Subject: Long-endurance survey drone

Hello,

We inspect pipelines and map quarries, mostly far from mains power. Our battery drones land every half hour, and half the crew's day goes on changing packs. We want a hybrid petrol-electric quadcopter that carries our 2.5 kg camera load for two hours on one tank. We would take 60 a year and can pay about €15,000 each, without the camera.

Ready to fly with fuel and camera, it must stay under 25 kg, where our permit class ends. Its turning rotors must stay within a 2.2 m circle, the size of our landing mats. For the van, the body has to go into a case of 950 x 450 x 600 mm inside, and nothing else may be longer than 1 m. One person must be able to rig it without tools, and it must not be possible to rig it wrongly.

Our camera gimbals have a round top of 40 mm with four M4 screws on a 30 mm circle, and take 12 V at up to 3 A. They hang up to 200 mm down and must not touch the ground. We land on rough ground that slopes up to 15 degrees sideways, in dry weather.

Safety matters most. If the engine stops, the drone must still fly under control for two minutes. The crew must be able to run the engine while the rotors are held dead, and to stop it by hand or by radio. No single fault may leave them unable to stop it. We refuel in the field with the covers on, and leaking fuel must not reach the electrics.

Please tell us what you would propose.

Kind regards,
Head of Flight Operations

**Design reasoning**

**What two hours in the air costs**

Everything follows from hover power. I start from a budget of 13.5 kg empty, which makes 20 kg with fuel and camera. My tally of the pieces is already higher: 15.5 kg, plus 0.3 kg of leads, 3.9 kg of petrol and 2.5 kg of payload, or 22.2 kg. I size the power for that.

Each rotor then lifts 54 N. With 710 mm propellers the disc is 0.396 m², and the ideal power is 54.4^1.5 / √(2 x 1.225 x 0.396) = 408 W. Taking 0.70 for the propeller and 0.85 for motor and controller, four rotors draw 2.75 kW. Ideal power goes with 1/diameter, so 560 mm propellers would need 3.5 kW and a larger engine. Rotors of 710 mm on a 1,249 mm diagonal sweep a circle of 1.96 m and leave 173 mm between neighbouring discs.

Shaft power is 408 / 0.70 = 583 W a rotor, which at about 2,950 rpm is 1.9 N m. I buy direct-drive outrunners rated at 1.9 N m, with a peak of 3.2. They have no continuous margin with a full tank. A heat run at full weight must pick a stronger type. Peak thrust is about 95 N a rotor, 1.7 times the full weight.

**Petrol to 48 volts**

A bought 42 cc two-stroke gives 3.35 kW at 10,000 rpm, or 3.2 N m. A generator on the crankshaft would have to take all that torque. As a machine's active mass roughly follows its torque, it would weigh about three times my 1.2 kg unit. I gear up three to one instead, with a 15 mm toothed belt over 60 and 20 teeth. The generator then sees about 1.0 N m at 30,000 rpm. The belt runs at 50 m/s and pulls with 3,350 / 50 = 67 N; I choose one rated for 60 m/s. Its own mass adds 0.051 kg/m x (50 m/s)² = 128 N, so its life has to be tested.

After belt, generator and rectifier (0.96 x 0.91 x 0.99) the bus has 2.9 kW. Hover and avionics take 2.8, so 0.1 kW is left to charge the battery when the craft is full.

The battery is a 12-cell pack of 44.4 V x 3.5 Ah = 155 Wh. It covers climbs and gusts, and an engine stop. If the generator gives nothing, full throttle takes about 140 A from it, or 152 A once it has sagged to 42 V. Its slow 150 A fuse stands that for longer than the pack's charge lasts.

Engine, generator and exhaust form one set on a bent aluminium cradle with four rubber isolators, so it lifts out whole for a change of belt. Slots in the milled engine plate tension the belt, and ribs on the plate stiffen it against the generator's swing.

**Arms that come off**

Folding arms would lie beside the body. With a 106 mm motor on each side, 356 mm of body becomes 568 mm, too wide for the case. So the arms pull out.

Each is a 55 x 52 mm tube in a split aluminium socket 65 mm deep. A thumb screw clamps it, a sprung pin locks it, and a blind plug joins its power and signal. Each corner's plug is turned 90 degrees further than the last, so a wrong arm stops about 10 mm short and its pin cannot drop in. The pins have no rest position, as a crew could leave one drawn in it.

At peak thrust the bending at the end of the inner sleeve is 95 N x 445 mm = 42 N m. The tube's section modulus is 3,280 mm³, so the stress is 13 MPa, against a bending strength of about 100. That is little enough for phenolic laminate, and the price decides for it: carbon-epoxy is far stiffer, but dearer. At a modulus of about 7 GPa the rotor rises some 4 mm at full thrust.

**Two decks and a yoke**

The sockets stand between two routed laminate decks, 64 mm apart. An arm's moment becomes a push and pull of about 740 N in the decks. A load-bearing shell would need laid-up mouldings and would have to be cut open for tank, arms and exhaust. With the decks taking the load, the shell is only a cover: 1.2 mm ASA, formed over a plug. Two upright webs make one beam of the decks.

I take a 3 g landing as the load case. Each skid then pushes up with 22.2 x 9.81 x 3 / 2 = 327 N, 103 mm outboard of its leg's root. The laminate deck cannot take those 34 N m, so a 4 mm yoke of 7075 ties both legs to the rear sockets. The skids turn inward at their ends to stay under the shell. The legs are long for the camera's sake, and splay by only 16.5 degrees, which keeps the skids from standing further out.

**Keeping petrol off the electrics**

The tank holds 5.2 litres and sits over the middle of the frame, so that burning fuel moves the balance only about 14 mm. Under it lies a tray with a 20 mm rim and no opening over the deck. Leaks run into a closed well that passes both decks and drains below the belly. The filling and overflow hoses run down the same well to two self-sealing couplings, so the tank is filled from below with the shell on. A sheet-metal shield stands between exhaust and tank.

**Stopping it**

A locking switch under the belly has three positions. "Stop" grounds the magneto, takes the supply from ignition relay and fuel valve, and shorts the throttle signals to the rotors. "Engine" keeps only that short, so the engine runs with the rotors dead. "Fly" frees everything, and the switch's fourth pole reports it to the autopilot. By radio, the engine board drops the relay and shuts the valve. Kill lead, relay and valve each stop the engine alone.

With one radio link, a dead radio or engine board would leave the crew no way to stop the engine in the air. So a second receiver, with a hand transmitter of its own, cuts the supply of relay and valve before it reaches the engine board. If it merely loses its link, the engine runs on; if it loses its power, the engine stops and the craft lands on its battery.

No fuse or contactor stands between bus and arms, because a quadcopter falls if one opens. Supply and signal leads run inside the arm tubes. The autopilot floats on soft silicone balls in the nose, away from the engine.

**Making sixty a year**

Nothing here justifies injection moulds or castings. Flat parts are routed or cut by laser; sockets, collars and engine plate are milled; round posts and leg brackets are turned. Parts with undercuts, such as side panels and drip tray, are sintered from nylon powder. The tank is rotomoulded, since its tool is simple. Engine, generator, motors, pulleys and exhaust are bought.

Assembly starts from the lower deck: sockets, webs, yoke, legs, rectifier, payload mount, boards and leads. The upper deck closes the frame and has no lead soldered to it, so it comes off again for service once what stands on it is removed and a few plugs are pulled. Then come the generator set, skids, tray, tank, battery and arms, and last the covers, propellers and the battery's loop key.

**Check against the brief**

- Two hours with 2.5 kg: to be tested. At a mean of 20.3 kg the engine gives 2.8 kW, so 3.9 kg of petrol lasts only if it burns no more than about 690 g/kWh. There is no reserve in that, so a larger tank has to be worked out.
- Under 25 kg: met by my tally, 22.2 kg. My own 13.5 kg empty budget is missed by 2.3 kg.
- 2.2 m circle: met, 1.96 m.
- Case: met, 838 x 356 x 589 mm over the exhaust's end and the skids. The longest arm is 881 mm with its blade in line.
- Rigging without tools: met, if the gimbal stays screwed on. Rigging without mistakes: missed in part. The arms cannot be swapped and no pin stays drawn by itself, but nothing stops a crew from leaving an arm just short of its pin's hole or a thumb screw loose. Cam levers must replace the screws, and contacts on levers and pins must bar take-off until all are home. The levers' room to swing and the contacts' seats and leads have to be worked out.
- Gimbal: the screw pattern and 12 V, 3 A are met; its seat is 321 mm above the ground against 200, so on rough ground only a stone more than 121 mm high could still touch the camera. Legs that stood 80 mm lower would leave 41 mm. The case leaves 600 - 589 = 11 mm, so I have to ask whether your crew can clear higher stones away.
- 15 degree slope: met by estimate on even ground only. Half the track, 158 mm, over a centre of gravity at about 430 mm gives 20 degrees, and a 28 mm stone under the uphill skid uses up the rest. The track must grow beyond the shell's outline; the case has room for half a track of 200 mm, or 25 degrees.
- Two minutes without engine: met on paper from a full pack, 155 Wh / 2.8 kW = 3.3 minutes. After a long climb the pack must still hold 60 % for it, and I allow 20 % more for age and sagging voltage, which is to be tested. So the autopilot must end a climb when the pack is down to 80 %, and land if the charge keeps falling, which isn't in the model yet. Nor can the bus stay at 48 V: at 4.0 V a cell the pack is only some 80 % full, so the engine board must hold about 50 V.
- Rotors held dead, and the engine stopped by hand, by radio and after one fault: met by the circuit, on the ground by switch or radio, and in the air by either of two separate radio links. The second link's range must be tried over the survey's distances. A broken lead to the switch's rotor pole leaves the rotors live, so that they keep turning in flight, but on the ground the autopilot holds them too until the switch's fourth pole reports "Fly". The crew would not notice the break, so a check of that lead before each start is still to be designed.
- Refuelling with covers on: met. Leaks: missed behind the valve. The tray catches those at the tank, but the hose from valve to carburettor lies outside it, and relies on its braid and clamps. A wider hose must enclose it together with the valve's rear barb, which sits over the generator's edge, and the carburettor needs a pan, both drained below the belly. How the drains pass the engine set, which moves and lifts out, has to be worked out and then tested.
- €15,000: not costed. Laminate instead of carbon, a formed shell, bought drive parts and few moulds serve it, but all parts must be priced before release.

Other weak spots: if a skid lands on its tips at 3 g, it sees 148 N x 299 mm / 192 mm³ = 230 MPa, close to its yield of about 240. Its wall must grow from 1.2 to 2 mm, which gives 161 MPa. In a 3 g landing that drifts sideways, drag of half the push bends a leg at its bracket with 327 N x 86 mm + 164 N x 304 mm = 78 N m, or about 85 MPa, and loads the yoke at the leg's root with 327 N x 103 mm + 164 N x 362 mm = 93 N m instead of 34. The legs' laminate bears only about 100 MPa, so they must become aluminium tube; a drop test must then show that deck laminate and yoke stand it. The exhaust's mount probably resonates between 6,000 and 6,500 rpm, so the engine board never holds the engine there. The throttle servo's bracket may sway near 155 Hz, inside the engine's working range, and must get a stiffening flange. When the craft stands loaded, its weight ahead of the legs bends each with 109 N x 72 mm = 7.8 N m, or by about 1.3 degrees. With the skids' give the nose then sinks an estimated 12 mm, and the camera's seat 3 mm, which leaves 118 mm under the camera.

The model that follows does not yet have the stronger motors, the larger tank, the wider and stronger landing gear, the stiffer servo bracket, the new rules for the battery's charge and the bus voltage, the check of the switch's rotor lead, the cam levers with their contacts, or the outer fuel hose and carburettor pan with their drains, and its release waits for them all. Next:

1. Settle motors, tank, landing gear, cam levers and their contacts, fuel drains, charge rules and the rotor lead's check.
2. Then rework weight, hover power and flight time. About 0.5 kg more would use up the spare 0.1 kW.

design.py (build123d, millimetres) builds the pieces and their assembly, and ends with product, the parts list, where each made piece names the folder of its shop programs. Its other words: bodies: what moves as one, the first standing still; joins: how the copies of a body hold; joints: a tree, each at 0 in the pose drawn; loops: pins that close a linkage; couples: gears, screws, belts and cables; cables: drawn only; order: each copy with the way it comes from, and how far; show: about six seconds of the product at work; carries: the load of its use; yearly: how many are made in a year; spec: the ratings, loads, sizes and flows of such a product; drives: what moves each axis; tools: tool points with their payload; balances: it walks, flies, swims or balances. Part 1 of 4:

FILE: design.py
"""Petrol-electric quadcopter. The nose points to +x, the left side to +y."""

import functools
import math
from bisect import bisect
from itertools import accumulate

from build123d import *


# Rotors and arms
DIAGONAL = 1249
HALF = DIAGONAL / 2 / math.sqrt(2)
ARM_Z = 402  # so high that a camera which hangs 200 mm down stays 121 mm clear of level ground
ARM_D, ARM_WALL = 55, 1.5
FRONT_TUBE, REAR_TUBE = 370, 445
FRONT_ANGLE, REAR_ANGLE = 64, 139
# name, signs of x and y, heading, tube, sense of the rotor from above
ARMS = [("front left", 1, 1, FRONT_ANGLE, FRONT_TUBE, -1), ("front right", 1, -1, -FRONT_ANGLE, FRONT_TUBE, 1),
        ("rear right", -1, -1, -REAR_ANGLE, REAR_TUBE, -1), ("rear left", -1, 1, REAR_ANGLE, REAR_TUBE, 1)]
# Blade rows: radius, leading edge y, trailing edge y, their heights over the hub's middle, thickness
BLADE = [(0, 20, -20, 0, 0, 6.6), (36, 20, -20, 0, 0, 6.6), (54, 20, -21, 3, -2, 6.6), (86, 24, -32, 12, -10, 6.6), (112, 26, -38, 16, -14, 6), (145, 27, -39, 14, -13, 5.5), (200, 26, -35, 10, -9, 4.5),
         (285, 23, -27, 6, -5, 3.2), (320, 20, -22, 5, -3, 2.6), (340, 16, -19, 4, -2, 2.2), (350, 6, -17, 2, -2, 1.8), (355, -10, -16, -1, -1.5, 1)]
HUB_D, HUB_T, HUB_SCREWS, COUNTERSINK = 36, 7, 23, 6.72
MOTOR_D, MOTOR_H, MOTOR_SCREWS, MOTOR_SPOKES, MOTOR_STUB = 106, 36, 40, 5, 5
MOTOR_SHAFT, MOTOR_BEARING, MOTOR_BEARING_W, MOTOR_BEARING_Z = 12, 21, 5, (3, 23)  # two 6801

# Motor mount, measured along the arm from the rotor's axis
COLLAR_X, COLLAR_D, COLLAR_L, COLLAR_END, COLLAR_BORE, COLLAR_WAY = -65, 60, 45, 3, 55.3, 14
MOUNT_GAP, MOUNT_T, CONTROLLER_PLATE_T, BLEND_R, LEAD_IN = 15, 2.5, 1.5, 5.5, 0.5
HORN = [(-87, 33), (-55, 46), (-48, 42), (-48, 33)]
HORN_HOLE, TIP_HOLE = (-55, 37), (55, 11)
MOUNT_OUTLINE = [(62, 19), (36, 18), (22, 28), (-28, 30), (-55, 47), (-79, 36.5), (-79, 33.2), (-63.5, 33.2)]
PHASE_HOLE, PHASE_HOLE_D = 38, 13
RIVET_X, RIVET_D, RIVET_HOLE = -100, 4, 4.1  # under the collar: it sets the rotor's axis square to the lock, and backs the glue
ESC_SIZE, ESC_X, ESC_SCREWS = (56, 32, 11), -10, 40

# Arm root, measured along the arm from the socket's shoulder
SLEEVE_D, SLEEVE_BORE, SLEEVE_L, SLEEVE_END, SLEEVE_FLANGE = 51.7, 49.5, 70, 2.5, 54.6
BULKHEAD_X, BULKHEAD_T = 5, 4.5  # set back, so that the plug's flange and screws lie below the face that seats
SOCKET_BORE, SOCKET_D, SOCKET_H, SOCKET_LAND, SOCKET_DEPTH, SOCKET_END, SOCKET_BLOCK, SOCKET_BLEND = 55.1, 60, 64, 46, 65, 4, 40, 7.5
SOCKET_SCREWS = [(x, y) for x in (3, 33) for y in (18, -18)]
EAR_W, EAR_DROP, SLIT, RELIEF, RELIEF_TOP, CLAMP_X, CLAMP_Z = 18, 47, 1.5, 2, -10, 55, -41
LOCK_X, LOCK_PIN, LOCK_TRAVEL, LOCK_HOLE = 18, 4, 4, 8.1
LOCK_BUSH, LOCK_BUSH_SUNK = (8, 4.3, 8), 0.35  # DIN 179: outside, bore, length
PLUG_D, PLUG_SCREWS, PLUG_FLANGE, PLUG_BACK, PLUG_FRONT = 20, 30, 2.5, 18, 14.5
PLUG_NOSE, PLUG_NOSE_L, PLUG_FLAT, PLUG_FLOAT, PLUG_LEAD_IN = 15, 10, 4, 0.6, 1
PLUG_CODE = 90  # each corner's plug and receptacle are turned so much further than the last, so that an arm seats and locks in its own socket only

# Centre frame
PLATE_T = 2.5
LOWER_TOP, UPPER_BOTTOM = ARM_Z - SOCKET_H / 2, ARM_Z + SOCKET_H / 2
LOWER_BOTTOM, UPPER_TOP = LOWER_TOP - PLATE_T, UPPER_BOTTOM + PLATE_T
LOWER_OUTLINE = [(352, 54), (292, 69), (242, 94), (212, 128), (120, 162), (-55, 162), (-103, 107), (-118, 78), (-262, 72)]
UPPER_OUTLINE = [(364, 56), (322, 84), (286, 115), (205, 132), (120, 162), (-100, 162), (-152, 168), (-160, 153), (-112, 112), (-84, 74), (-36, 74)]
LOWER_WINDOWS = [(-182, 0, 128, 76), (130, 0, 60, 76), (250, 0, 50, 30), (36, 116, 56, 36), (140, -114, 84, 40)]  # x, y, length, width
SPACER_D = 8
TRAY_SPACERS, LEG_SPACERS = [(x, y) for x in (204, 316) for y in (53, -53)], [(-23, 62), (-23, -62)]
SPACERS = TRAY_SPACERS + LEG_SPACERS
WEB_X, WEB_Y, WEB_TAB, WEB_TABS, WEB_WINDOWS = (-4, 204), 75, 16, (12, 88, 164), [(41, -7, 58, 30), (128, -7, 80, 30)]  # the windows let the leads through
SLOT_PLAY, SLOT_RELIEF, TAB_RELIEF = (0.1, 0.2), 2.4, 3.4  # along and across; the lower tabs are set in epoxy
PANEL_POST, PANEL_POST_Y, PANEL_POST_X, PANEL_SCREW_DZ = 8, 154, (-20, 100), 18
PANEL_POSTS = [(x, s * PANEL_POST_Y) for s in (1, -1) for x in PANEL_POST_X]
PANEL_SCREWS = [(PANEL_POST_X[0], ARM_Z + PANEL_SCREW_DZ), *((PANEL_POST_X[1], ARM_Z + s * PANEL_SCREW_DZ) for s in (1, -1))]
BELLY_POSTS, BELLY_POST_H = [(-15, 80), (-15, -80), (185, 45), (185, -45), (292, 0)], 20
GROMMET_D, GROMMET_BORE, GROMMET_HEAD, RECEIVER_GROMMET = 20, 15, 1.5, (345, -42)
VALVE_GROMMET, PROBE_GROMMET, PACK_GROMMET, LEAD_D = (16, 155), (30, 155), (233, 109), 2.5  # each closes on its lead

# Skin. Rows: x, half width at the seam, top, bottom
SKIN, PANEL_WALL, DRAFT, FULLNESS = 1.2, 1.5, 3, (2.6, 7)
BELLY_Z = LOWER_BOTTOM - BELLY_POST_H - SKIN
FUSELAGE = [(-370, 76, 573, BELLY_Z), (-330, 95, 575, BELLY_Z), (-287, 116, 577, BELLY_Z), (-230, 139, 580, BELLY_Z), (-165, 167, 585, BELLY_Z), (-115, 188, 588, BELLY_Z), (-65, 202, 589, BELLY_Z), (-7, 207, 587, BELLY_Z),
            (59, 201, 582, BELLY_Z), (105, 187, 575, BELLY_Z), (143, 171, 568, BELLY_Z), (200, 150, 555, BELLY_Z), (260, 128, 536, BELLY_Z), (308, 106, 518, BELLY_Z), (350, 86, 499, 348), (378, 75, 485, 366)]
NOSE, NOSE_R = (403, 67, 472, 400), 20
SEAM_Z, SEAM = 438, 0.3
FLANK_Y, FLANK_CROWN, FLANK_R, FLANK_X = 171, 178, 2400, -5
TAIL, TAIL_Z, TAIL_ANGLE = [(-354, 19), (-287, 92), (-148, 172)], 573, 28
BLUNT_X, BLUNT_Z, BLUNT_ANGLE = -267, 527.5, 23  # the plane that takes the sharp edge off the tail's flanks
INLET = [(-160, 65, 564), (-131, 65, 564), (-85, 60, 564), (-49, 49, 564), (-12, 37, 564), (31, 31, 564), (97, 27, 562), (148, 23, 559), (160, 19, 559), (169, 11, 563)]  # x, half width, floor
INLET_X, INLET_BLEND, MOUTH_W, MOUTH_L, SHELL_HOLE = -132.5, 5, 5, 130, 5.5
SHELL_WASHER, SHOULDER = (10, 5, 1.5), 2.5  # the screws stop on their shoulders, so that only the rubber presses on the shell
FLANK_SCREW, FLANK_SCREW_HEAD, FLANK_SCREW_HEADING, FLANK_SCREW_RISE = (-123, 165), 13, 110, 29
FLANK_BOSS, INSERT_D, INSERT_L, FLANK_STRUT, FLANK_STRUT_W = 10, 5, 6, [(156, 514), (161, 513), (169, 492), (174.3, 488), (174.3, 474), (170, 474)], 8  # on the side panel
SHELL_POST_H, NOSE_POST_H, DIMPLE_R, DIMPLE_OUT = 60, 35, 16, 10.5
DIMPLES = [(-149, 156, UPPER_TOP + SHELL_POST_H + SKIN, 113), (281, 105, UPPER_TOP + NOSE_POST_H + SKIN, 65)]  # the screw's x and y, floor, heading
FLANK_SINK = SKIN + 0.1
MAT_T, MAT_OUTLINE = 1.5, [(-348, 14), (-348, -18), (-283, -87), (-180, -146), (-142, -128), (-142, -30), (-260, 14)]
BELLY_X, NOTCH_W, NOTCH_L, NOTCH_R, FINGER_ROOM = -38, 72, 126, 10, 26
SERVICE_WINDOWS, AERIAL_WAY = [(132, 124, 76, 24), (13, -152, 52, 24)], 20  # for stop switch and battery key, and for the fuel couplings and the drain

# Landing gear, whose skids stay under the shell's outline
LEG_X, LEG_Y, LEG_SPLAY, LEG_D, LEG_WALL, LEG_L = -72, 55, 16.5, 30, 1.5, 316
YOKE_T, YOKE_OUTLINE = 4, [(-44, 28), (-40, 55), (20, 55), (48, 38), (48, 28), (62, 28), (62, 46), (24, 69), (-14, 69), (-42, 80), (-90, 122), (-100, 111), (-110, 86), (-110, 30)]
BEARER_X, BEARER_W, BEARER_H, BEARER_T, BEARER_WINDOW = (-258, -42), 68, 18, 2, (-182, 0, 96, 40)
YOKE_Z = LOWER_BOTTOM - YOKE_T
LEG_TOP = YOKE_Z - BEARER_T
BRACKET_FLANGE, BRACKET_D, BRACKET_BORE, BRACKET_TOP, BRACKET_T, BRACKET_L, BRACKET_SEAT, BRACKET_WAY, BRACKET_SCREWS, BRACKET_BOLT = 55, 36, 30.2, 12, 16, 60, 16, 24, (34, 28), 42
SKID_D, SKID_WALL, SKID_R, CAP_D, CAP_L, CAP_END, FOOT_L = 16, 1.2, 64, 28, 28, 5, 20
SKID_ENDS = [(-150, 35, 85), (152, 25, 125)]  # both ends turn inward with the shell: x of the bend, its angle, and the length beyond it
TEE_L, TEE_D, TEE_DROP, TEE_PLUG, TEE_GAP, TEE_BOLT, SKID_BOLTS = 60, 26, 7, 36, 0.2, 20, 44  # the gap in the leg is filled with epoxy
LEG_SPAN = (LEG_TOP - CAP_D / 2) / math.cos(math.radians(LEG_SPLAY))
SKID_Y = LEG_Y + LEG_SPAN * math.sin(math.radians(LEG_SPLAY))

# Generator set, measured from where the crankshaft leaves the engine
ENGINE = Vector(-195, -26, 444)
BORE, STROKE, ROD_L, CYLINDER_Y, PORT_Z, CRANK_D = 42, 30, 54, 38, 68, 15
ENGINE_SCREWS, ENGINE_PILOT, ENGINE_FOOT = 42, 32, [(x, y) for x in (-22, 22) for y in (16, 60)]
BELT_PITCH, BELT_TEETH, BELT_W, BELT_Y, BELT_LAND, BIG_TEETH, SMALL_TEETH, CENTRES = 5, 90, 15, -22, 0.57, 60, 20, 120.8  # HTD 5M
PULLEY_W, PULLEY_HUB, PULLEY_RIM, PULLEY_WEB, PULLEY_HOLES, PULLEY_HOLE_D = 17, 30, 82, 4, 6, 18
GROOVE_R, GROOVE_DEPTH, GROOVE_FLARE, GROOVE_TIP, TOOTH_R, TOOTH_H = 1.56, 2.16, 6, 0.48, 1.49, 2.06  # HTD 5M: the pulleys' groove and the belt's tooth
KEY_W, KEY_L, KEY_DEPTH = 5, 12, 2.3  # DIN 6885
CRANK_WASHER = (25, 6.5, 4)  # outside, bore, thickness
GENERATOR_D, GENERATOR_L, GENERATOR_SHAFT, GENERATOR_SCREWS, GENERATOR_PILOT, TENSION = 62, 92, 10, 31, 20, 6
ENGINE_PLATE_T, ENGINE_PLATE_FOOT, GUARD_SCREWS = 8, (40, 78), [(74, 12), (74, -12)]
CRANKCASE_D, ENGINE_PLATE_WINDOWS = 72, [(57, 0, 20, 28), (59, -40, 26, 20)]
RIB_W, RIB_H, RIB_POCKET, RIB_GAP, RIB_CORNER, RIB_ROOT = 52, 14, (62, 0, 38, 38), 3.5, 2.5, 3  # the frame of ribs on the engine plate
GUARD_R, GUARD_SMALL_R, GUARD_DEPTH, GUARD_WALL = 52, 30, 35, 1.2
GUARD_THREAD, GUARD_HOLE, GUARD_POST_FLATS, GUARD_STUD = 6, 6.4, 10, 10  # stout posts keep the guard from swinging at the engine's speed
STARTER_DIP = 20  # the cord is pulled so far downward, and passes under the blades
ISOLATOR_D, ISOLATOR_H, ISOLATOR_STUD, ISOLATORS = 15, 15, 15, [(x, y) for x in (-245, -120) for y in (LEG_Y, -LEG_Y)]
CRADLE_X, CRADLE_W, CRADLE_T, CRADLE_FLANGE = (-282, -102), 148, 2, 13
CRADLE_WINDOWS = [(-138, 14, 44, 52), (-195, 12, 26, 28)]
CRADLE_TOP = LOWER_TOP + ISOLATOR_H + CRADLE_T
CARB_X, CARB_Y, LEVER_Y, LEVER_L, LINK_L, THROTTLE = -61, 44, 66, 14, 64, 75
SERVO_Y, SERVO_EARS, SERVO_WINDOW = 54, (8.6, -19.2), (12.8, 23.4, -5.3)
BRACKET_SHEET, SERVO_BRACKET_T, SERVO_BRACKET_W, SERVO_BRACKET_FOOT, SERVO_FEET = 1.5, 2, 24, 22, [(-6, -15), (6, -15)]
TAB_Y, TAB_T, TAB_TOP, PIPE_MOUNT_STUD = -58, 2, 489, 8  # the pipe's tab is long, so that the rubber at its end stays cool
STAY_X, STAY_Y, STAY_Z, STAY_W, STAY_FOOT, STAY_HOLE, STAY_END = -270, TAB_Y + ISOLATOR_H, 446, 16, 22, 14, 8
# Exhaust rows: x, y, radius. Tail cone and stinger stand out behind the shell
EXHAUST = [(-153, 12, 11), (-146, 11.5, 11), (-131, 3, 11.5), (-121, -18, 12), (-121, -48, 13), (-134, -78, 14), (-162, -94, 15), (-195, -96, 17), (-232, -85, 20.5), (-265, -63, 25.5),
           (-297, -41, 28), (-326, -20, 26), (-354, -5, 21), (-380, -1, 13), (-398, 0, 8), (-405, 0, 7)]
EXHAUST_SCREWS, EXHAUST_FLANGE, GASKET_T, STINGER_D, STINGER_L = 38, 3, 1, 14, 30
LAGGING_T, LAGGING_ROWS, WEDGE_WASHER = 2, (1, 23), (9, 5, 1.8)

# Tank and battery
TANK_X, TANK_W, TANK_H, TANK_SHOULDER, TANK_R, TANK_WALL, PAD_T = (-24, 192), (284, 238), (118, 96), 45, 14, 3, 1.5
PAN_FLOOR, PAN_WALL, PAN_H, PAN_GAP, PAN_HALF = 1, 1.2, 20, (3.3, 11), 145  # the drip tray; its gaps to the tank's ends and sides, and its greatest half width inside
TANK_Z = UPPER_TOP + PAN_FLOOR + PAD_T
TANK_SLOPE = math.degrees(math.atan2(TANK_H[0] - TANK_H[1], TANK_X[1] - TANK_X[0]))
FILLER, FILLER_D, OUTLET, OUTLET_D = (131, -64), 32, (58, 60), 10  # along the tank's top from its rear edge
ELBOWS, PROBE, PROBE_L = [(22, -82), (50, -82)], (62, 80), 100  # the overflow stands highest, the filling line ahead of it
WELL, WELL_AT, WELL_FLOOR, WELL_PLAY, DRAIN_D, DRAIN_Z = (46, 18), (13, -152), 8, 0.6, 5, 342  # the tray's well passes both decks, and its drain ends below the belly
SPOUT_L, TONGUE_L, TONGUE_T, GLUE_GAP = 6, 10, 0.8, 0.15  # the tray's two halves and its well are lapped, and sealed with epoxy
COUPLINGS, COUPLING_L, COUPLING_THREAD, COUPLING_NUT = [(WELL_AT[0] + x, WELL_AT[1]) for x in (-14, 14)], 22, 9, (13, 4)
VALVE_D, VALVE_L, VALVE_THREAD, BARB_L = 14, 26, 7, 9
HOSE_BOSSES, HOSE_BOSS_H, HOSE_CLAMP = [(24, 70), (-24, 70)], 7, (9, 10, 1, 11)  # x and z on the fan's duct; a clamp's loop, width, tab, and reach from screw to hose
OUTLET_STEM, BUSHING_BORE, HOSE_D = 6.2, 5.2, 5  # the stem squeezes the bushing by a fifth
STRAP_W, STRAP_T, STRAP_X, STRAP_BAR, STRAP_BAR_Z, PAD_Y = 20, 1.2, (64, 150), 7, 9, (30, 85)
SADDLE_T, SADDLE_L, SADDLE_Y, SADDLE_PLAY, PAN_EAR, PAN_EAR_T, SCREW_DOME = 2.5, 12, 90, 0.5, 12, 4, (9, 2.6)
SHIELD_X, SHIELD_T, SHIELD_W, SHIELD_H, SHIELD_FOOT, SHIELD_SCREW = -31, 1, 220, 112, 20, (-43, 88)
HOSE_EAR_W, HOSE_EAR_H, LEAD_HOLE = 20, 129, 8
BATTERY, BATTERY_X, TRAY_T, TRAY_LIFT, TRAY_RIM = (86, 138, 40), 260, 2, 4, 12

# Electrics
RECTIFIER, RECTIFIER_X, RECTIFIER_SCREWS = (42, 84, 22), -11, 70
SINK_L, SINK_BASE, SINK_FINS, FIN_T, FIN_H, FIN_PITCH, SINK_SCREWS = 50, 6, 16, 1.5, 12, 7, (36, 98)
BOARD_T, BOARD_POST_H = 1.6, 15
BOARD_Z = LOWER_TOP + BOARD_POST_H
POWER_BOARD, POWER_BOARD_AT, POWER_BOARD_SCREWS = (100, 130), (126, 0), (88, 118)
POWER_SOCKETS = [(50, 21, 0), (50, -21, 0), (-50, -40, 180), (-50, 40, 180)]  # x, y, heading; one an arm
GENERATOR_SOCKET = (-50, 0, 180)
TERMINALS, TERMINAL_PINS, TERMINAL_PITCH, TERMINAL_HOLE, STUD = [(29, 51), (11, 51)], 4, 2.54, 1.5, (10, 7)  # the battery's plus and minus; a stud's diameter and height, with its screw
XT60, XT90 = (15.6, 8.4, 17.3, 15.4, 7.2, 2.7), (21, 10.6, 27.2, 24.6, 10.9, 3.8)  # width, height, length; the pins' setback, pitch and hole
QS8, QS8_POLE, QS8_FLANGE, QS8_SCREWS, QS8_BODY, PACK_LEAD = (26, 14, 30), 6.5, (17, 44, 3), 36, 20, 6.5  # the battery's 150 A plugs: width, height, length; 8 AWG leads
BATTERY_SOCKET, SOCKET_POST_H, PLUG_PLAY = (211, 99), 55, 1.5  # it stands on the lower deck, and only the battery's plug passes the upper one
KEY_AT, KEY_GRIP = (152, 124), 20  # a second one under the lower deck takes the key that closes the battery's circuit
PHASE_SOCKET, PHASE_SOCKET_X, PHASE_SCREWS, PHASE_PLUG_L, PHASE_PITCH = (26, 24, 12), -144, [(-8, -16), (8, -16)], 20, 6  # its mouth lies on the cradle's left edge
ENGINE_BOARD, ENGINE_BOARD_AT, ENGINE_BOARD_SCREWS = (84, 48), (36, 116), (75, 39)
RADIO, RADIO_AT, RADIO_JACKS = (58, 34, 14), (40, -118), [(20, 7), (20, -7)]
STOP_RECEIVER, STOP_RECEIVER_AT = (30, 32, 12), (203, -97)  # on a second radio link, which only stops the engine
AERIALS, AERIAL_L, AERIAL_STUD = [(60, 151), (60, -151)], 90, 9
DAMPER_D, DAMPER_H, DAMPER_THREAD = 10, 12, 4
BALL_D, BALL_WALL, BALL_NECK, BALL_BORE = 13, 0.7, 6, 3.6  # 0.4 N/mm each: the autopilot's 81 g swing at 22 Hz, under the rotors' 38 to 65 and the engine's 147 to 167
AVIONICS_X, AVIONICS_TRAY, AVIONICS_DAMPERS, AUTOPILOT = 326, (48, 76), (34, 62), (44, 44, 22)
RECEIVER_AT, RECEIVER_D, RECEIVER_H, RECEIVER_POST_H, RECEIVER_SCREWS = (346, 0), 44, 14, 30, 30
SWITCH_AT, SWITCH_CASE, SWITCH_BUSH, SWITCH_PIVOT, SWITCH_THROW = (108, 124), (29, 19, 20), 12, 8, 13  # each way from the middle: stop, engine, fly
PAYLOAD_X, PAYLOAD_PLATE, PAYLOAD_DAMPERS, PAYLOAD_SCREWS = 55, (68, 96), 54, 30
CATCH_Y, CATCH_HOLE, CATCH_GAP = 39, 6.2, 1.5  # two screws pass freely through the payload plate; their heads catch it if a damper tears
PAYLOAD_FLANGE, PAYLOAD_FLANGE_H, PAYLOAD_D, PAYLOAD_H, PAYLOAD_BORE, PAYLOAD_CUP, GIMBAL_SCREWS = 50, 12, 40, 32, 20, 34, 30
PAYLOAD_CUP_H, PAYLOAD_THREAD, PAYLOAD_DRILL, GIMBAL_THREAD, GIMBAL_DRILL = 16, 7, 9, 8, 11
PAYLOAD_Z = LOWER_BOTTOM - DAMPER_H - PLATE_T

UP, DOWN = (Align.CENTER, Align.CENTER, Align.MIN), (Align.CENTER, Align.CENTER, Align.MAX)
FLIP = Rot(180, 0, 0)
TO_X, TO_Y, TO_MINUS_X, TO_MINUS_Y = Rot(0, 90, 0), Rot(-90, 0, 0), Rot(0, -90, 0), Rot(90, 0, 0)  # where a piece's z comes to point


# ---------------------------------------------------------------- places
def grid(width, height, at=(0, 0)):
    return [(at[0] + a * width / 2, at[1] + b * height / 2) for a in (1, -1) for b in (1, -1)]


def ring(d, count=4, start=0):
    return [(d / 2 * math.cos(math.radians(start + 360 * k / count)), d / 2 * math.sin(math.radians(start + 360 * k / count))) for k in range(count)]


def both_sides(half):
    """The closed outline of which half is the left side, from the nose aft."""
    return [*half, *((x, -y) for x, y in half[::-1])]


def tank_at(x, ends):
    """The tank's width or height at x, from those of its ends."""
    return ends[0] + (ends[1] - ends[0]) * (x - TANK_X[0]) / (TANK_X[1] - TANK_X[0])


def plan_of(place, x=0.0, y=0.0):
    return tuple((place * Pos(x, y)).position)[:2]


ROTORS = [Pos(a * HALF, b * HALF, ARM_Z + MOUNT_GAP / 2 + MOUNT_T) for _, a, b, *_ in ARMS]
MOUNTS = [Pos(a * HALF, b * HALF, ARM_Z) * Rot(0, 0, heading) for _, a, b, heading, *_ in ARMS]
SOCKETS = [mount * Pos(COLLAR_X - COLLAR_END - arm[4] - SLEEVE_END) for mount, arm in zip(MOUNTS, ARMS)]
SOCKET_HOLES = [plan_of(socket, x, y) for socket in SOCKETS for x, y in SOCKET_SCREWS]
CODED = [socket * Rot(k * PLUG_CODE, 0, 0) for k, socket in enumerate(SOCKETS)]
LEGS = [Pos(LEG_X, s * LEG_Y, LEG_TOP) * Rot(0, 0, turn) * Rot(LEG_SPLAY, 0, 0) for s, turn in ((1, 0), (-1, 180))]
LEG_HOLES = [p for s in (1, -1) for p in grid(*BRACKET_SCREWS, (LEG_X, s * LEG_Y))]
YOKE_TOES = [(PAYLOAD_X, s * CATCH_Y) for s in (1, -1)]
YOKE_HOLES = sorted(SOCKET_HOLES, key=lambda hole: math.dist(hole, (LEG_X, 0)))[:4]  # under the rear sockets
SHELL_HOLES = [(x, s * y, z) for x, y, z, _ in DIMPLES for s in (1, -1)]
SINK_HOLES = grid(*SINK_SCREWS, (RECTIFIER_X, 0))
BOARD_HOLES = grid(*POWER_BOARD_SCREWS, POWER_BOARD_AT) + grid(*ENGINE_BOARD_SCREWS, ENGINE_BOARD_AT)
AVIONICS_HOLES, PAYLOAD_HOLES = grid(*AVIONICS_DAMPERS, (AVIONICS_X, 0)), grid(PAYLOAD_DAMPERS, PAYLOAD_DAMPERS, (PAYLOAD_X, 0))
BATTERY_SOCKET_HOLES = [(BATTERY_SOCKET[0], BATTERY_SOCKET[1] + s * QS8_SCREWS / 2) for s in (1, -1)]
KEY_HOLES = [(KEY_AT[0] + s * QS8_SCREWS / 2, KEY_AT[1]) for s in (1, -1)]
RECEIVER_HOLES = [(RECEIVER_AT[0] + x, RECEIVER_AT[1] + y) for x, y in ring(RECEIVER_SCREWS, 3, 60)]
DECK_GROMMETS = [PROBE_GROMMET, VALVE_GROMMET, PACK_GROMMET]
PAN_HOLES = [(x, s * (tank_at(x, TANK_W) / 2 + PAN_GAP[1] + PAN_EAR / 2)) for x in STRAP_X for s in (1, -1)]
SHIELD_HOLES = [(SHIELD_SCREW[0], s * SHIELD_SCREW[1]) for s in (1, -1)]
SET = Pos(ENGINE)
FACE = SET * TO_MINUS_Y  # the engine's face: x forward, y up, z along the crankshaft toward the belt
SERVO = SET * Pos(CARB_X, SERVO_Y, PORT_Z - LINK_L)
CRADLE_HOLES = [(ENGINE.X + x, ENGINE.Y + y) for x, y in ENGINE_FOOT]
PLATE_FOOT_HOLES = [(ENGINE.X + x, ENGINE.Y - ENGINE_PLATE_T / 2) for x in ENGINE_PLATE_FOOT]
SERVO_FOOT_HOLES = [plan_of(SERVO, x, y) for x, y in SERVO_FEET]
STAY_FOOT_HOLE = (STAY_X, STAY_Y + STAY_HOLE)
PHASE_PORT = Pos(PHASE_SOCKET_X, CRADLE_W / 2, CRADLE_TOP)
PHASE_HOLES = [plan_of(PHASE_PORT, x, y) for x, y in PHASE_SCREWS]
TANK_TOP = Pos(TANK_X[0], 0, TANK_Z + TANK_H[0]) * Rot(0, TANK_SLOPE, 0)
FILTER = TANK_TOP * Pos(*FILLER, (TANK_Z + TANK_WALL + 7 - (TANK_TOP * Pos(FILLER)).position.Z) / math.cos(math.radians(TANK_SLOPE)))  # on the tank's floor, under the filler
IDLE = Vector(-LEVER_L * math.cos(math.radians(THROTTLE / 2)), 0, -LEVER_L * math.sin(math.radians(THROTTLE / 2)))  # a throttle lever's pin from its spindle


# ---------------------------------------------------------------- skin
def section(x, half, top, bottom, mid, fullness, slope, side=0, past=0.0):
    """The outline across X at x. Both halves lean in from mid by slope, the draft; side 1 or -1 gives only the upper or lower one, with a skirt past mid."""
    edges, count = [], 24
    for high, power in zip((top - mid, bottom - mid), fullness):
        lean = min(slope * abs(high), 0.6 * half)
        turns = [k * math.pi / 400 for k in range(401)]
        rise = [math.sin(t) ** (2 / power) if 0 < k < 400 else 0 for k, t in enumerate(turns)]
        fine = [Vector(x, (half - lean * r) * math.copysign(abs(math.cos(t)) ** (2 / power), math.cos(t)), mid + high * r) for t, r in zip(turns, rise)]
        run = [0, *accumulate((b - a).length for a, b in zip(fine, fine[1:]))]
        spots = [(bisect(run, s := run[-1] * k / count) - 1, s) for k in range(1, count)]
        points = [fine[0], *(fine[i] + (fine[i + 1] - fine[i]) * ((s - run[i]) / (run[i + 1] - run[i])) for i, s in spots), fine[-1]]
        ways = [Vector(0, -lean, way * high).normalized() * (run[-1] / count) for way in (1, -1)]
        edges.append(Edge.make_spline(points, ways, parameters=list(range(count + 1)), scale=False))
    skirt = [(x, way * (half + slope * past), mid - side * past) for way in (-1, 1)] if past else []
    corners = [(x, -half, mid), *skirt, (x, half, mid)]
    return Wire([edges[side < 0], *(Edge.make_line(a, b) for a, b in zip(corners, corners[1:]))] if side else edges)


def even(rows, count):
    """Rows at even steps, on curves that pass through the given ones and never overshoot them."""
    steps = [math.hypot(b[0] - a[0], max(abs(v - u) for u, v in zip(a[1:], b[1:]))) for a, b in zip(rows, rows[1:])]
    rates = [[(v - u) / h for u, v in zip(a, b)] for a, b, h in zip(rows, rows[1:], steps)]
    slopes = [rates[0], *([2 * p * q / (p + q) if p * q > 0 else 0 for p, q in zip(a, b)] for a, b in zip(rates, rates[1:])), rates[-1]]
    out = []
    for i in range(count):
        s, k = i * sum(steps) / (count - 1), 0
        while k < len(steps) - 1 and s > steps[k]:
            s, k = s - steps[k], k + 1
        t, h = s / steps[k], steps[k]
        out.append([(1 + 2 * t) * (1 - t) ** 2 * a + t * (1 - t) ** 2 * h * p + t * t * (3 - 2 * t) * b + t * t * (t - 1) * h * q for a, b, p, q in zip(rows[k], rows[k + 1], slopes[k], slopes[k + 1])])
    return out


@functools.cache
def fuselage(wall=0.0, side=0, past=0.0):
    """The body of the fuselage, or the room behind a wall; side and past as for section."""
    rows = list(FUSELAGE)
    for turn in (0, 15, 30, 45, 60, 75):  # the rounded nose
        edge, back = NOSE_R * (1 - math.cos(math.radians(turn))), NOSE_R * (math.sin(math.radians(75)) - math.sin(math.radians(turn)))
        x, half, top, bottom = (v + (u - v) * back / (NOSE[0] - FUSELAGE[-1][0]) for u, v in zip(FUSELAGE[-1], NOSE))
        rows.append((x, half - edge, top - edge, bottom + edge))
    rows, inner = even(rows, 64), []
    for k, row in enumerate(rows):
        a, b = rows[max(k - 1, 0)], rows[min(k + 1, len(rows) - 1)]
        slopes = [(v - u) / (b[0] - a[0]) for u, v in zip(a[1:], b[1:])]
        shift = -wall if row is b else wall * slopes[0] / math.hypot(1, slopes[0])
        inner.append((row[0] + shift, *(v + m * shift + way * wall * math.hypot(1, m) for v, m, way in zip(row[1:], slopes, (-1, -1, 1)))))
    return Solid.make_loft([section(*row, SEAM_Z, FULLNESS, math.tan(math.radians(DRAFT)), side, past) for row in inner])


@functools.cache
def inlet(wall=0.0):
    """The trough of the flush air inlet, grown by wall."""
    rows = [(x + wall * (x == INLET[-1][0]), half + wall, 610, floor - wall) for x, half, floor in INLET]
    with BuildPart() as trough:
        add(Solid.make_loft([section(*row, 592, (2, 4), 0.45, -1) for row in even(rows, 44)]))
        split(bisect_by=Plane.YZ.offset(INLET_X + SKIN / 2 - wall))
    return trough.part


def inlet_rims(shape):
    """The edges that run round the inlet's sides and tip, the lowest first."""
    length = INLET[-1][0] - INLET_X
    return shape.edges().filter_by(lambda edge: edge.length > 2 * length and (edge @ 0.5).Z > INLET[-1][2] - 10 and (edge @ 0.5).X > 0).sort_by(Axis.Z)


def dimples(wall=0.0):
    """The scallops in which the shell's screws sit, grown by wall."""
    with BuildPart() as pits:
        with Locations(*[Pos(x, s * y, z - wall) * Rot(0, 0, s * turn) * Pos(DIMPLE_OUT) for x, y, z, turn in DIMPLES for s in (1, -1)]):
            Cone(DIMPLE_R + wall, DIMPLE_R + wall + 10, 70, align=UP)
    return pits.part


def flank_axis(side):
    return Rot(0, 0, side * FLANK_SCREW_HEADING) * Rot(0, 90 - FLANK_SCREW_RISE, 0)


def flank_seat(side):
    """Where the screw of a side panel's strut sits on the shell; its z points outward."""
    hits = fuselage(0, 1).find_intersection_points(Axis((*FLANK_SCREW, 0), (0, 0, 1)))
    return Pos(FLANK_SCREW[0], side * FLANK_SCREW[1], max(point.Z for point, _ in hits)) * flank_axis(side)


def make_upper_shell():
    with BuildPart() as room:
        add(fuselage(SKIN, 1, 1))
        add([inlet(SKIN), dimples(SKIN)], mode=Mode.SUBTRACT)
    with BuildPart() as shell:
        add(fuselage(0, 1))
        add([inlet(), dimples()], mode=Mode.SUBTRACT)
        add(room.part, mode=Mode.SUBTRACT)
        with BuildSketch(Plane.XY.offset(SEAM_Z - 10)):  # the open tail and flanks
            Polygon(*both_sides([(420, 250), (TAIL[-1][0], 250), *TAIL[::-1]]), align=None)
            Rectangle(1000, 2 * FLANK_Y, mode=Mode.INTERSECT)
        extrude(amount=200, mode=Mode.INTERSECT)
        split(bisect_by=Plane(Pos(BLUNT_X, 0, BLUNT_Z) * Rot(0, BLUNT_ANGLE, 0)))
        for rim, wall in zip(inlet_rims(shell.part), (SKIN, 0)):
            fillet(rim, INLET_BLEND - wall)
        with BuildSketch(Plane.XY.offset(550)):  # the inlet's mouth
            with Locations((INLET_X, 0)):
                SlotOverall(MOUTH_L, MOUTH_W, rotation=90)
        extrude(amount=60, mode=Mode.SUBTRACT)
        with Locations(*SHELL_HOLES, flank_seat(1), flank_seat(-1)):
            Cylinder(SHELL_HOLE / 2, 10, mode=Mode.SUBTRACT)
    return shell.part


def make_heat_mat():
    """Lines the shell over the exhaust, with its foil toward the pipe."""
    with BuildPart() as mat:
        with BuildSketch(Plane.XY.offset(SEAM_Z)):
            Polygon(*MAT_OUTLINE, align=None)
        extrude(amount=200, dir=(0, 0, 1))
        add(fuselage(SKIN, 1, 1), mode=Mode.INTERSECT)
        add(fuselage(SKIN + MAT_T, 1, 2), mode=Mode.SUBTRACT)
    return mat.part


def belly_openings():
    """Notches for the front arms and their locks, the air's way to the heat sink, the ways for payload mount and aerials, and the service windows."""
    with BuildSketch() as openings:
        for socket in SOCKETS[:2]:
            with Locations(Pos(0, 0, -ARM_Z) * socket * Pos(LOCK_X - FINGER_ROOM + NOTCH_L / 2)):
                RectangleRounded(NOTCH_L, NOTCH_W, NOTCH_R)
        with Locations((RECTIFIER_X - NOTCH_R, 0)):
            RectangleRounded(SINK_L + 2 * NOTCH_R + 6, SINK_W + NOTCH_R, NOTCH_R)
        with Locations((PAYLOAD_X, 0)):
            Circle(PAYLOAD_FLANGE / 2 + 4)
        with Locations(*AERIALS):
            Circle(AERIAL_WAY / 2)
        for x, y, length, width in SERVICE_WINDOWS:
            with Locations((x, y)):
                RectangleRounded(length, width, NOTCH_R)
    return openings.sketch


def make_belly_cover():
    with BuildPart() as cover:
        add(fuselage(0, -1))
        add(fuselage(SKIN, -1, 1), mode=Mode.SUBTRACT)
        with Locations((BELLY_X, 0, SEAM_Z - SEAM)):
            Box(500, 2 * FLANK_Y, 120, align=(Align.MIN, Align.CENTER, Align.MAX), mode=Mode.INTERSECT)
        extrude(belly_openings(), amount=SEAM_Z + 1, mode=Mode.SUBTRACT)
        with Locations(*[(x, y, LOWER_BOTTOM - BELLY_POST_H) for x, y in BELLY_POSTS]):
            Cylinder(1.7, 10, mode=Mode.SUBTRACT)
    return cover.part


def flank(wall=0.0):
    """What lies between the shell's edge and the crowned flank."""
    with BuildPart() as slab:
        with BuildSketch(Plane.XY.offset(330)):
            with Locations((FLANK_X, FLANK_CROWN - FLANK_R)):
                Circle(FLANK_R - wall)
            with Locations((FLANK_X, FLANK_Y + SEAM - wall)):
                Rectangle(340, 20, align=(Align.CENTER, Align.MIN), mode=Mode.INTERSECT)
        extrude(amount=220)
    return slab.part


@functools.cache
def make_left_panel():
    seat = PANEL_POST_Y + PANEL_POST / 2
    with BuildPart() as room:
        add(flank(PANEL_WALL))
        add(fuselage(3), mode=Mode.INTERSECT)
    with BuildPart() as bosses:
        with Locations(*[Pos(x, seat, z) * TO_Y for x, z in PANEL_SCREWS]):
            Cylinder(5.5, FLANK_Y + 2 * SEAM - seat, align=UP)
    with BuildPart() as necks:
        with Locations(*[Pos(x, seat, z) * TO_Y for x, z in PANEL_SCREWS]):
            Cylinder(5.5, 30, align=UP)
        add(flank(PANEL_WALL / 2), mode=Mode.INTERSECT)
    with BuildPart() as strut:  # reaches under the shell, and is screwed to it
        with BuildSketch(Plane.YZ.offset(FLANK_SCREW[0] + 2)):
            Polygon(*FLANK_STRUT, align=None)
        extrude(amount=FLANK_STRUT_W / 2, both=True)
        with Locations(flank_seat(1) * Pos(0, 0, -FLANK_SINK)):
            Cylinder(FLANK_BOSS / 2, INSERT_L + 4, align=DOWN)
            Cylinder(INSERT_D / 2, INSERT_L + 2, align=DOWN, mode=Mode.SUBTRACT)
        add(fuselage(SKIN, 1, 1), mode=Mode.INTERSECT)
    with BuildPart() as panel:
        add(flank())
        add(fuselage(), mode=Mode.INTERSECT)
        add(room.part, mode=Mode.SUBTRACT)
        split(bisect_by=Plane(Pos(TAIL[0][0], 0, TAIL_Z) * Rot(0, TAIL_ANGLE, 0)))
        add([bosses.part, necks.part, strut.part])
        with Locations(*[Pos(x, seat, z) * TO_Y for x, z in PANEL_SCREWS]):
            Cylinder(1.8, 30, mode=Mode.SUBTRACT)
            with Locations((0, 0, 4)):
                Cylinder(3.5, 30, align=UP, mode=Mode.SUBTRACT)
    return panel.part


def make_right_panel():
    with BuildPart() as panel:
        add(make_left_panel())
        mirror(about=Plane.XZ, mode=Mode.REPLACE)
    return panel.part


# ---------------------------------------------------------------- centre frame
def drilled(places, d):
    """Round holes in the sketch that is being built."""
    with Locations(*places):
        Circle(d / 2, mode=Mode.SUBTRACT)


def windows(rows, r=8):
    """Rounded windows in the sketch that is being built."""
    for x, y, length, width in rows:
        with Locations((x, y)):
            RectangleRounded(length, width, r, mode=Mode.SUBTRACT)


def web_slots():
    """Slots for the webs' tabs in the sketch that is being built, relieved at both ends."""
    length, width = WEB_TAB + SLOT_PLAY[0], PLATE_T + SLOT_PLAY[1]
    with Locations(*[(x, s * WEB_Y) for x in WEB_TABS for s in (1, -1)]):
        Rectangle(length - SLOT_RELIEF, width, mode=Mode.SUBTRACT)
        with Locations(*ring(length - SLOT_RELIEF, 2)):
            SlotCenterToCenter(width, SLOT_RELIEF, rotation=90, mode=Mode.SUBTRACT)


def well_notch():
    """The notch for the drip tray's well, in the edge of the deck that is being sketched."""
    grown = 2 * (PAN_WALL + WELL_PLAY)
    windows([(WELL_AT[0], WELL_AT[1] - WELL[1] / 2, WELL[0] + grown, 2 * WELL[1] + grown)], 3)


def make_lower_plate():
    with BuildPart() as plate:
        with BuildSketch() as sheet:
            Polygon(*both_sides(LOWER_OUTLINE), align=None)
            fillet(sheet.vertices(), 8)
            windows(LOWER_WINDOWS)
            windows([(RECTIFIER_X, 0, RECTIFIER[0] + 3, RECTIFIER[1] + 3)], 4)
            drilled(SOCKET_HOLES + SPACERS + PANEL_POSTS + LEG_HOLES + YOKE_TOES + ISOLATORS, 4.5)
            windows([(*KEY_AT, QS8[0] + 0.6, QS8[1] + 0.6)], 2)
            drilled(SINK_HOLES + BELLY_POSTS + BOARD_HOLES + PAYLOAD_HOLES + KEY_HOLES + BATTERY_SOCKET_HOLES, 3.4)
            drilled(AVIONICS_HOLES, BALL_NECK)
            drilled([plan_of(socket, LOCK_X) for socket in SOCKETS], 8.5)
            drilled([SWITCH_AT], SWITCH_BUSH + 0.2)
            drilled(AERIALS, 6.2)
            drilled([(PAYLOAD_X, 0)], GROMMET_D)
            well_notch()
            web_slots()
        extrude(amount=PLATE_T)
    return plate.part


def make_upper_plate():
    """Roofs the electrics, and carries the drip tray with the tank. No lead is fast to it."""
    with BuildPart() as plate:
        with BuildSketch() as sheet:
            Polygon(*both_sides(UPPER_OUTLINE), align=None)
            fillet(sheet.vertices(), 6)
            drilled(SOCKET_HOLES + SPACERS + PANEL_POSTS + [(x, y) for x, y, _ in SHELL_HOLES], 4.5)
            windows([(*BATTERY_SOCKET, QS8[1] + 2 * PLUG_PLAY, QS8[0] + 2 * PLUG_PLAY)], 3)
            drilled(SHIELD_HOLES + PAN_HOLES + RECEIVER_HOLES, 3.4)
            drilled(DECK_GROMMETS, LEAD_HOLE)
            drilled([RECEIVER_GROMMET], GROMMET_D)
            well_notch()
            web_slots()
        extrude(amount=PLATE_T)
    return plate.part


def make_frame_web():
    """Stands between the decks, under the tank, and makes one beam of them."""
    with BuildPart() as web:
        with BuildSketch():
            with Locations((sum(WEB_X) / 2, 0)):
                Rectangle(WEB_X[1] - WEB_X[0], SOCKET_H)
            with Locations(*[(x, 0) for x in WEB_TABS]):
                Rectangle(WEB_TAB, SOCKET_H + 2 * PLATE_T)
            drilled([p for x in WEB_TABS for p in grid(WEB_TAB + TAB_RELIEF, SOCKET_H, (x, 0))], TAB_RELIEF)
            windows(WEB_WINDOWS)
        extrude(amount=PLATE_T)
    return web.part


POST_THREAD, POST_DRILL, PANEL_POST_THREAD, PANEL_POST_DRILL = 10, 13, 8.6, 10


def tapped(place, d, depth, drill, pitch):
    """A blind tapped hole in the part that is being built, down from place."""
    with Locations(place):
        Cylinder(d / 2, depth, align=DOWN, mode=Mode.SUBTRACT)
        Cylinder((d - pitch) / 2, drill, align=DOWN, mode=Mode.SUBTRACT)


def round_post(length):
    with BuildPart() as post:
        Cylinder(SPACER_D / 2, length, align=UP)
        chamfer(post.edges().filter_by(GeomType.CIRCLE), LEAD_IN)
        for end in (Pos(0, 0, length), FLIP):
            tapped(end, 4, POST_THREAD, POST_DRILL, 0.7)
    return post.part


def make_frame_spacer():
    return round_post(SOCKET_H)


def make_shell_post():
    return round_post(SHELL_POST_H)


def make_panel_post():
    with BuildPart() as post:
        Box(PANEL_POST, PANEL_POST, SOCKET_H)
        for end in (Pos(0, 0, SOCKET_H / 2), Pos(0, 0, -SOCKET_H / 2) * FLIP):
            tapped(end, 4, PANEL_POST_THREAD, PANEL_POST_DRILL, 0.7)
        with Locations(*[Pos(0, 0, s * PANEL_SCREW_DZ) * TO_Y for s in (1, -1)]):
            Cylinder(1.5, PANEL_POST, mode=Mode.SUBTRACT)
    return post.part


# ---------------------------------------------------------------- arms
def ring_with_lug(d, width, height, blend, drop=0.0):
    """A circle blended into a rectangle, whose middle lies drop below its centre."""
    with BuildSketch() as outline:
        Circle(d / 2)
        with Locations((0, -drop)):
            Rectangle(width, height)
        fillet([v for v in outline.vertices() if abs(math.hypot(v.X, v.Y) - d / 2) < 1e-4 and abs(v.Y) > 1], blend)
    return outline.sketch


def socket_block():
    return ring_with_lug(SOCKET_D, SOCKET_LAND, SOCKET_H, SOCKET_BLEND)


def socket_mouth():
    return ring_with_lug(SOCKET_D, EAR_W, EAR_DROP, SOCKET_BLEND, EAR_DROP / 2)


SOCKET_THREAD, SOCKET_DRILL = 6.6, 7.8


def make_arm_socket():
    with BuildPart() as socket:
        extrude(Plane.YZ.offset(-SOCKET_END) * socket_block(), amount=SOCKET_END + SOCKET_BLOCK, dir=(1, 0, 0))
        extrude(Plane.YZ.offset(SOCKET_BLOCK) * socket_mouth(), amount=SOCKET_DEPTH - SOCKET_BLOCK, dir=(1, 0, 0))
        with Locations(TO_X):
            Cylinder(SOCKET_BORE / 2, SOCKET_DEPTH, align=UP, mode=Mode.SUBTRACT)
            Cylinder(PLUG_D / 2, 2 * SOCKET_END, mode=Mode.SUBTRACT)
            with Locations((0, 0, SOCKET_DEPTH)):
                Cone(SOCKET_BORE / 2, SOCKET_BORE / 2 + LEAD_IN, LEAD_IN, align=DOWN, mode=Mode.SUBTRACT)
            with Locations(*ring(PLUG_SCREWS)):
                Cylinder(1.5, 2 * SOCKET_END, mode=Mode.SUBTRACT)
        with Locations((SOCKET_BLOCK, 0, RELIEF_TOP)):  # the relief and the slit let the mouth close on the tube
            Box(RELIEF, 2 * SOCKET_D, EAR_DROP, align=(Align.MIN, Align.CENTER, Align.MAX), mode=Mode.SUBTRACT)
            Box(SOCKET_DEPTH, SLIT, EAR_DROP, align=(Align.MIN, Align.CENTER, Align.MAX), mode=Mode.SUBTRACT)
        with Locations(Pos(CLAMP_X, 0, CLAMP_Z) * TO_Y):
            Cylinder(2.75, EAR_W / 2, align=UP, mode=Mode.SUBTRACT)
            Cylinder(2.5, EAR_W / 2, align=DOWN, mode=Mode.SUBTRACT)
        for x, y in SOCKET_SCREWS:
            tapped(Pos(x, y, SOCKET_H / 2), 4, SOCKET_THREAD, SOCKET_DRILL, 0.7)
            tapped(Pos(x, y, -SOCKET_H / 2) * FLIP, 4, SOCKET_THREAD, SOCKET_DRILL, 0.7)
        with Locations((LOCK_X, 0, 0)):
            Cylinder(4, SOCKET_H / 2, align=DOWN, mode=Mode.SUBTRACT)
    return socket.part


def make_arm_sleeve():
    """Bonded into the tube's root, where it takes the clamp's squeeze; the lock's bush passes through both, and clocks it. The plug is screwed to its bulkhead from outside."""
    bore, back = SLEEVE_BORE / 2, BULKHEAD_X + BULKHEAD_T
    with BuildPart() as sleeve:
        with BuildSketch():
            Polygon((0, bore), (BULKHEAD_X, bore), (BULKHEAD_X, PLUG_D / 2), (back, PLUG_D / 2), (back, bore), (SLEEVE_L, bore), (SLEEVE_L, SLEEVE_D / 2 - LEAD_IN), (SLEEVE_L - LEAD_IN, SLEEVE_D / 2),
                    (SLEEVE_END, SLEEVE_D / 2), (SLEEVE_END, SLEEVE_FLANGE / 2), (LEAD_IN, SLEEVE_FLANGE / 2), (0, SLEEVE_FLANGE / 2 - LEAD_IN), align=None)
        revolve(axis=Axis.X)
        with Locations((LOCK_X, 0, 0)):
            Cylinder(LOCK_HOLE / 2, ARM_D, align=DOWN, mode=Mode.SUBTRACT)
        with Locations(Pos(BULKHEAD_X) * TO_X), Locations(*ring(PLUG_SCREWS)):
            Cylinder(1.5, BULKHEAD_T, align=UP, mode=Mode.SUBTRACT)
    return sleeve.part


def tube_holes(length):
    """Along an arm's underside: x and diameter for the lock's bush and for the collar's rivet."""
    return (LOCK_X - SLEEVE_END, LOCK_HOLE), (length + RIVET_X - COLLAR_X + COLLAR_END, RIVET_HOLE)


def arm_tube(length):
    with BuildPart() as tube:
        with BuildSketch(Plane.YZ):
            Circle(ARM_D / 2)
            Circle(ARM_D / 2 - ARM_WALL, mode=Mode.SUBTRACT)
        extrude(amount=length)
        for x, d in tube_holes(length):
            with Locations((x, 0, 0)):
                Cylinder(d / 2, ARM_D, align=DOWN, mode=Mode.SUBTRACT)
    return tube.part


def make_front_arm():
    return arm_tube(FRONT_TUBE)


def make_rear_arm():
    return arm_tube(REAR_TUBE)


def collar_lugs():
    return ring_with_lug(COLLAR_D, 2 * max(y for _, y in HORN), MOUNT_GAP, BLEND_R)

def make_motor_collar():
    """Its origin is the middle of the face toward the motor."""
    horn = [(x - COLLAR_X, y) for x, y in HORN]
    with BuildPart() as collar:
        extrude(Plane.YZ.offset(horn[0][0]) * collar_lugs(), amount=horn[-1][0] - horn[0][0], dir=(1, 0, 0))
        with BuildSketch():
            Polygon(*both_sides([(0, horn[-1][1]), *horn[::-1]]), align=None)
        extrude(amount=COLLAR_D, both=True, mode=Mode.INTERSECT)
        with Locations(TO_MINUS_X):
            Cylinder(COLLAR_D / 2, COLLAR_L, align=UP)
            Cylinder(COLLAR_WAY / 2, COLLAR_L, align=UP, mode=Mode.SUBTRACT)
            with Locations((0, 0, COLLAR_L)):
                Cylinder(COLLAR_BORE / 2, COLLAR_L - COLLAR_END, align=DOWN, mode=Mode.SUBTRACT)
                Cone(COLLAR_BORE / 2, COLLAR_BORE / 2 + LEAD_IN, LEAD_IN, align=DOWN, mode=Mode.SUBTRACT)
        with Locations(*[(HORN_HOLE[0] - COLLAR_X, s * HORN_HOLE[1]) for s in (1, -1)]):
            Cylinder(1.5, MOUNT_GAP, mode=Mode.SUBTRACT)
        with Locations((RIVET_X - COLLAR_X, 0)):
            Cylinder(RIVET_HOLE / 2, COLLAR_D, align=DOWN, mode=Mode.SUBTRACT)
    return collar.part


def make_collar_rivet():
    """A blind rivet as set, with its head on z = 0."""
    r, grip = RIVET_D / 2, (COLLAR_D - ARM_D) / 2 + ARM_WALL + 0.1
    with BuildPart() as rivet:
        with BuildSketch(Plane.XZ):
            Polygon((0, 0.5), (1.2, 0.5), (1.2, 1.7), (2.7, 1.4), (4.2, 0.6), (4.2, 0), (r, 0), (r, -grip), (2.9, -grip - 0.6), (2.9, -grip - 2), (r, -grip - 4), (1.5, -grip - 5.5), (0, -grip - 5.5), align=None)
        revolve(axis=Axis.Z)
    return rivet.part


MOUNT_HOLES = [(x, s * y) for x, y in (HORN_HOLE, TIP_HOLE) for s in (1, -1)]
ESC_HOLES = [(ESC_X + s * ESC_SCREWS / 2, 0) for s in (1, -1)]


def mount_outline():
    with BuildSketch() as outline:
        Polygon(*both_sides(MOUNT_OUTLINE), align=None)
        fillet([v for v in outline.vertices() if v.X > COLLAR_X + 5], 6)
        fillet([v for v in outline.vertices() if v.X < COLLAR_X + 5], 1)
        drilled(MOUNT_HOLES, 3.4)
    return outline.sketch


def make_motor_plate():
    with BuildPart() as plate:
        with BuildSketch():
            add(mount_outline())
            drilled(ring(MOTOR_SCREWS, 4, 45), 4.5)
            drilled([(0, 0)], 16)
            drilled([(PHASE_HOLE, 0)], PHASE_HOLE_D)
        extrude(amount=MOUNT_T)
    return plate.part


def make_controller_plate():
    """Closes the mount below, and cools the speed controller in the propeller's wash."""
    with BuildPart() as plate:
        with BuildSketch():
            add(mount_outline())
            drilled(ESC_HOLES, 3.4)
            drilled([(PHASE_HOLE, 0)], PHASE_HOLE_D)
            windows([(-50, 0, 14, 44)], 5)
        extrude(amount=CONTROLLER_PLATE_T)
    return plate.part


def make_speed_controller():
    with BuildPart() as case:
        Box(*ESC_SIZE, align=UP)
        fillet(case.edges().filter_by(Axis.Z), 3)
        with GridLocations(ESC_SCREWS, 0, 2, 1):
            Cylinder(1.5, 7, align=UP, mode=Mode.SUBTRACT)
    return case.part


def plug_flange(hole):
    with BuildSketch() as flange:
        RectangleRounded(PLUG_SCREWS + 9, 24, 6)
        drilled(ring(PLUG_SCREWS, 2), hole)
    return flange.sketch


def plug_nose(grown=0.0):
    """The section of the plug's nose, whose flat is the key."""
    with BuildSketch() as nose:
        Circle(PLUG_NOSE / 2 + grown)
        with Locations((0, PLUG_FLAT + grown)):
            Rectangle(2 * PLUG_NOSE, PLUG_NOSE, align=(Align.CENTER, Align.MIN), mode=Mode.SUBTRACT)
    return nose.sketch


def make_arm_plug():
    """With its two screws out, it is drawn from the arm's root on the slack of its leads."""
    with BuildPart() as plug:
        extrude(Plane.YZ * plug_nose(), amount=-PLUG_NOSE_L)
        chamfer(plug.faces().sort_by(Axis.X)[0].edges(), PLUG_LEAD_IN)
        extrude(Plane.YZ.offset(BULKHEAD_X) * plug_flange(3.4), amount=-PLUG_FLANGE)
        with Locations(TO_X):
            Cylinder(PLUG_D / 2 - 0.1, PLUG_FRONT, align=UP)
    return plug.part


def make_arm_receptacle():
    with BuildPart() as receptacle:
        with Locations(Pos(-PLUG_BACK) * TO_X):
            Cylinder(PLUG_D / 2 - 0.1, PLUG_BACK - 0.5, align=UP)
        extrude(Plane.YZ * plug_nose(PLUG_FLOAT), amount=-PLUG_NOSE_L - 1, mode=Mode.SUBTRACT)
        chamfer(receptacle.faces().sort_by(Axis.X)[-1].inner_wires()[0].edges(), PLUG_LEAD_IN)
        with BuildSketch(Plane.YZ.offset(-SOCKET_END)):
            add(plug_flange(3.4))
            Circle(PLUG_D / 2 - 0.5, mode=Mode.SUBTRACT)
        extrude(amount=-PLUG_FLANGE)
    return receptacle.part


LOCK_THREAD, LOCK_DEPTH = 15, 6.5  # the thread's length, and how far it is set into the frame before its nut is tightened


def make_lock_body():
    with BuildPart() as body:
        Cylinder(4, LOCK_THREAD, align=DOWN)
        with BuildSketch():
            RegularPolygon(5, 6, major_radius=False)
        extrude(amount=5)
        Cylinder(LOCK_PIN / 2 + 0.03, 2 * LOCK_THREAD, mode=Mode.SUBTRACT)
    return body.part


def make_lock_pin():
    with BuildPart() as pin:
        with BuildSketch(Plane.XZ):
            Polygon((0, -LOCK_THREAD - LOCK_TRAVEL), (LOCK_PIN / 2 - 0.4, -LOCK_THREAD - LOCK_TRAVEL), (LOCK_PIN / 2, 0.4 - LOCK_THREAD - LOCK_TRAVEL), (LOCK_PIN / 2, 5), (5.5, 5), (5.5, 12), (9, 17), (9, 21), (7.5, 22.3), (0, 22.3), align=None)
        revolve(axis=Axis.Z)
    return pin.part


def make_clamp_screw():
    with BuildPart() as thumb:
        with Locations((0, 0, 7.5)):
            Cylinder(10, 4, align=UP)
        chamfer(thumb.edges().filter_by(GeomType.CIRCLE), 0.5)
        Cylinder(5, 7.5, align=UP)
        Cylinder(2.5, 16, align=DOWN)
    return thumb.part


# ---------------------------------------------------------------- rotors
def make_motor_base():
    with BuildPart() as base:
        Cylinder(25, 7, align=UP)
        Cylinder(13, 28, align=UP)
        with BuildSketch(Plane.XY.offset(10)):  # the stator's carrier
            Circle(36)
            Circle(33, mode=Mode.SUBTRACT)
            with PolarLocations(23, 6):
                Rectangle(22, 3)
        extrude(amount=14)
        Cylinder(MOTOR_SHAFT / 2 + 3, 28, align=UP, mode=Mode.SUBTRACT)
        for z, depth in ((0, MOTOR_BEARING_Z[0] + MOTOR_BEARING_W), (MOTOR_BEARING_Z[1], MOTOR_BEARING_W)):
            with Locations((0, 0, z)):
                Cylinder(MOTOR_BEARING / 2, depth, align=UP, mode=Mode.SUBTRACT)
        with Locations(*ring(MOTOR_SCREWS, 4, 45)):
            Cylinder(2, 7, align=UP, mode=Mode.SUBTRACT)
    return base.part


def make_motor_stator():
    with BuildPart() as stator:
        with BuildSketch(Plane.XY.offset(10)):
            Circle(38.5)
            Circle(36, mode=Mode.SUBTRACT)
            with PolarLocations(43, 36):  # wound teeth
                Rectangle(10, 4.4)
        extrude(amount=15)
    return stator.part


def make_motor_bearing():
    with BuildPart() as bearing:
        Cylinder(MOTOR_BEARING / 2, MOTOR_BEARING_W, align=UP)
        Cylinder(MOTOR_SHAFT / 2 + 0.02, MOTOR_BEARING_W, align=UP, mode=Mode.SUBTRACT)
    return bearing.part
